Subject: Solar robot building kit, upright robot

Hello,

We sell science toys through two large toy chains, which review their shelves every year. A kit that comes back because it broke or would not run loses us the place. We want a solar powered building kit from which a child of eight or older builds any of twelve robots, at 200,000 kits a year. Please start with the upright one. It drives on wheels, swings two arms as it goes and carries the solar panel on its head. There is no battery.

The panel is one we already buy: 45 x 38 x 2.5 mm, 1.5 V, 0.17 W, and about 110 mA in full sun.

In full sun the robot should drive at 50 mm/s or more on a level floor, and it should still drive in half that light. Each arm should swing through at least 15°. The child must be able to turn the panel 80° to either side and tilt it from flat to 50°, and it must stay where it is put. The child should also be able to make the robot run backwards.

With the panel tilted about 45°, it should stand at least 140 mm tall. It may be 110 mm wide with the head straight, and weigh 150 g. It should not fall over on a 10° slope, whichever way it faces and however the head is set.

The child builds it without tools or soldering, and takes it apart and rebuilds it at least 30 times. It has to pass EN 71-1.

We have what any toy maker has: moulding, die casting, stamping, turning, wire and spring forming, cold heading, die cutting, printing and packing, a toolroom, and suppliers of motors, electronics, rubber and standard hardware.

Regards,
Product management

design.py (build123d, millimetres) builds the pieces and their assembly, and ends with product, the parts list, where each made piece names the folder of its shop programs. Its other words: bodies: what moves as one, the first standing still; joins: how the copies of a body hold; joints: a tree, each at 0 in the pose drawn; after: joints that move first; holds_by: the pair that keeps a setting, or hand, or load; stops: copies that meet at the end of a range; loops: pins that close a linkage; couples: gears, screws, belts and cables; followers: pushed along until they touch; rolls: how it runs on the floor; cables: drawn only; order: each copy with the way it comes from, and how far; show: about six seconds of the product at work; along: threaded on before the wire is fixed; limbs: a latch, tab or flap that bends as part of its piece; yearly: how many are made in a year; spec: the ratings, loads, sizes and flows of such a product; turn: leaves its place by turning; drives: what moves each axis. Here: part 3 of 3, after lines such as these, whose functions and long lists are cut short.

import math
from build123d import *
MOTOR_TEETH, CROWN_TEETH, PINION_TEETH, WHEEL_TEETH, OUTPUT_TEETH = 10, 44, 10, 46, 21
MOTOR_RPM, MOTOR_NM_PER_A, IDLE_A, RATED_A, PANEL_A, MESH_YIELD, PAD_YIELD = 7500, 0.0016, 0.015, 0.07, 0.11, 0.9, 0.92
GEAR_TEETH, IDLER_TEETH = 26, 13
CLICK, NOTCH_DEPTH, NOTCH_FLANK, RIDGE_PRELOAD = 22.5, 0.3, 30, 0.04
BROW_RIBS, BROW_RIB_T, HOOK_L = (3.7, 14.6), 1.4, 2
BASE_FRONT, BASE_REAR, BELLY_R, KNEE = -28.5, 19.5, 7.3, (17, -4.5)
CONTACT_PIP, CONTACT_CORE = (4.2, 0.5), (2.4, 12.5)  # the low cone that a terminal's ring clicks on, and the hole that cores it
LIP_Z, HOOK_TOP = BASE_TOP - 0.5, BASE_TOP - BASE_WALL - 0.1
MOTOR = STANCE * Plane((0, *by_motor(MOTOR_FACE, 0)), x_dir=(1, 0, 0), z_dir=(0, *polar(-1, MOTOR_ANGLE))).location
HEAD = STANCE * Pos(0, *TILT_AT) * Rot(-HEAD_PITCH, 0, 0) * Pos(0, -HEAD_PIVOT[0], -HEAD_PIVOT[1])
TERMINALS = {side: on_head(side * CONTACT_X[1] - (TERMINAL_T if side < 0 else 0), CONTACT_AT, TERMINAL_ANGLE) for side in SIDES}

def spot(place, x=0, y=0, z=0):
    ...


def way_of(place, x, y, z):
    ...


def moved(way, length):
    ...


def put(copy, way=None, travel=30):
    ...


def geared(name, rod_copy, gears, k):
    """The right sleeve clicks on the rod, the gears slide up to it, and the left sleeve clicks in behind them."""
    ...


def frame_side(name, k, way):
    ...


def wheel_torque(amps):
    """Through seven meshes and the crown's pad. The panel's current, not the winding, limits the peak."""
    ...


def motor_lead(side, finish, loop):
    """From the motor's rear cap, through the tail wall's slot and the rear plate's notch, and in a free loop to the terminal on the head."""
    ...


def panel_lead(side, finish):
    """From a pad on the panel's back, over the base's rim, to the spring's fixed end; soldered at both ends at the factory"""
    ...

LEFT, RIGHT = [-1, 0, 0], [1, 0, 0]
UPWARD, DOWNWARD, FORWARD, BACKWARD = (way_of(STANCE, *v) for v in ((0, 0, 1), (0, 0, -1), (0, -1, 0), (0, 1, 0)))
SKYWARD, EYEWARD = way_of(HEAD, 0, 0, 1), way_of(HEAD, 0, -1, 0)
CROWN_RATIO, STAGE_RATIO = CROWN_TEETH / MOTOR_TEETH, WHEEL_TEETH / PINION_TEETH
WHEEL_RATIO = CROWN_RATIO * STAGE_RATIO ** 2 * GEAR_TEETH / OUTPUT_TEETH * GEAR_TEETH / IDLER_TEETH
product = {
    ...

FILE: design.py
    "couples": [
        {"follows": "idler", "drive": "wheels", "ratio": -GEAR_TEETH / IDLER_TEETH, "between": ["Black pinion-2", "Grey gear-3"]},
        {"follows": "transfer", "drive": "idler", "ratio": -IDLER_TEETH / GEAR_TEETH, "between": ["Grey gear-2", "Black pinion-2"]},
        {"follows": "crank", "drive": "transfer", "ratio": -GEAR_TEETH / IDLER_TEETH, "between": ["Black pinion-1", "Grey gear-2"]},
        {"follows": "output", "drive": "crank", "ratio": -GEAR_TEETH / OUTPUT_TEETH, "between": ["Output gear-1", "Grey gear-1"]},
        {"follows": "green gear", "drive": "output", "ratio": -STAGE_RATIO, "between": ["Green gear-1", "White gear-1"]},
        {"follows": "crown", "drive": "green gear", "ratio": -STAGE_RATIO, "between": ["Crown gear-1", "Green gear-1"]},
        {"follows": "rotor", "drive": "crown", "ratio": CROWN_RATIO, "between": ["Motor pinion-1", "Crown gear-1"]},
    ],
    # The one motor turns the cranks on its way to the wheels.
    "drives": [{"joint": "wheels", "by": ["Motor can-1", "Motor shaft-1"], "rated": wheel_torque(RATED_A),
                "peak": wheel_torque(PANEL_A), "speed": round(MOTOR_RPM * 6 / WHEEL_RATIO)}],
    "rolls": {"along": [0, -1, 0], "wheels": [["wheels", "Wheel-1", "Wheel-2"], ["front wheel", "Grey gear-4", "Grey gear-5"]], "driven_by": "wheels"},
    # One rail: the panel gives 1.5 V and 110 mA in full sun, and little more into a short, so it needs no fuse. The motor takes about 33 mA on a level floor.
    # There is no board, switch or sensor; shade stops it.
    # Plus: panel pad, red lead, right spring, terminal, red lead, motor. Minus: motor, black lead, terminal, left spring, black lead, panel pad.
    "cables": [motor_lead(1, "red rubber", 31), motor_lead(-1, "black rubber", 20), panel_lead(1, "red rubber"), panel_lead(-1, "black rubber")],
    "order": [
        {"group": "motor", "steps": [put(["Motor can-1", "Motor shaft-1"]), put("Motor pinion-1", way_of(MOTOR, 0, 0, 1), 8)]},
        # The motor with its pinion and terminals, the axle with its white gear and sleeve, and the panel with its springs come ready from the factory.
        {"group": "output axle", "steps": [put("Output axle-1"), put("White gear-1", RIGHT, 12), put("Output sleeve-1", RIGHT, 10)]},
        {"group": "neck", "steps": [put("Right neck-1"), put(["Neck seat-1", "Neck link-1"], LEFT, 18), put("Left neck-1", LEFT, 12)]},
        # The motor's leads are laid in the tail wall's slot before the left housing goes on.
        put("Right housing-1"), put("Gear pin-1", LEFT, 30), put("@output axle", LEFT, 55), put("Green gear-1", LEFT, 40), put("Crown gear-1", LEFT, 35), put("@motor", LEFT, 30),
        put("Output gear-1", LEFT, 25), put("@neck", LEFT, 45), put("Left housing-1", LEFT, 40), put("Orange plate-1", FORWARD, 10), put("Orange plate-2", BACKWARD, 10),
        put(["Body pin-1", "Body pin-2", "Shoulder pin-1"], LEFT, 15), put(["Body pin-3", "Body pin-4", "Shoulder pin-2"], RIGHT, 15),
        geared("crank shaft", "Crank shaft-1", ["Black pinion-1", "Grey gear-1"], 0), geared("transfer shaft", "Short axle-1", ["Grey gear-2"], 1),
        geared("idler shaft", "Short axle-2", ["Black pinion-2"], 2), geared("wheel axle", "Wheel axle-1", ["Grey gear-3"], 3), geared("front axle", "Short axle-3", ["Grey gear-5", "Spacer-1", "Grey gear-4"], 4),
        frame_side("left side", 0, LEFT), frame_side("right side", 1, RIGHT),
        {"group": "gear frame", "steps": [
            put("@right side"), put("Tie rod-1", LEFT, 15), *[put(f"@{shaft}", LEFT, 85) for shaft in ("front axle", "wheel axle", "transfer shaft", "idler shaft", "crank shaft")],
            put("@left side", LEFT, 25), put(["Crank-1", "Wheel-1"], LEFT, 20), put(["Crank-2", "Wheel-2"], RIGHT, 20)]},
        put("@gear frame", DOWNWARD, 20),
        *[step for k, way in ((1, LEFT), (2, RIGHT)) for step in (put(f"Arm-{k}", way, 20), put(f"Link-{k}", way, 15), put([f"Link pin-{k}", f"Link pin-{k + 2}"], way, 15))],
        put(["Post-1", "Post-2"], BACKWARD, 15), put(["Link pin-5", "Link pin-6"], BACKWARD, 15),
        # The panel's leads lie over the base's rear rim, with the springs hanging free. The frame is hooked in at the brow and swung down over them.
        {"group": "head", "steps": [
            put("Head base-1"), put(["Eye-1", "Eye-2"], EYEWARD, 15), put(["Foam pad-1", "Foam pad-2"], SKYWARD, 10), put(["Solar panel-1", "Solar cells-1", "Solar conductors-1"], SKYWARD, 10),
            {"put": ["Head frame-1"], "turn": {"at": spot(HEAD, 0, BASE_FRONT + HOOK_L, HOOK_TOP), "axis": RIGHT, "angle": 7}, "path": [moved(EYEWARD, HOOK_L + 0.4), moved(SKYWARD, 25)]},
            put("Ear-1", LEFT, 12), put("Ear-2", RIGHT, 12), put(["Contact spring-1", "Contact spring-2"], moved(EYEWARD, -1), 15), put("Minus cap-1", LEFT, 18), put("Plus cap-1", RIGHT, 18)]},
        put("@head", SKYWARD, 30),
        # Each ring is pushed in beside its spring, which gives, and clicks on the pip; a tug of 3 N pulls it out again. Swapped, they reverse the robot.
        *[{"put": [f"Terminal-{k}"], "path": [moved(way, CONTACT_PIP[1] + 0.05), moved(way_of(TERMINALS[side], 1, 0, 0), 15)]} for k, side, way in ((1, -1, LEFT), (2, 1, RIGHT))],
    ],
    "show": [{"move": {"neck": 2 * CLICK}, "seconds": 0.5}, {"move": {"neck": 3 * CLICK, "head tilt": -4 * CLICK}, "seconds": 0.6}, {"move": {"neck": 4 * CLICK, "head tilt": -2 * CLICK}, "seconds": 0.6},
             {"move": {"swivel": 60}, "seconds": 0.5}, {"move": {"swivel": -45}, "seconds": 0.6}, {"move": {"swivel": 0, "neck": 2 * CLICK, "head tilt": -CLICK}, "seconds": 0.6},
             {"move": {"wheels": 720}, "seconds": 3.7, "steady": True}],
    "spec": {"grams": 137, "volts": 1.5, "watts": 0.17},
}
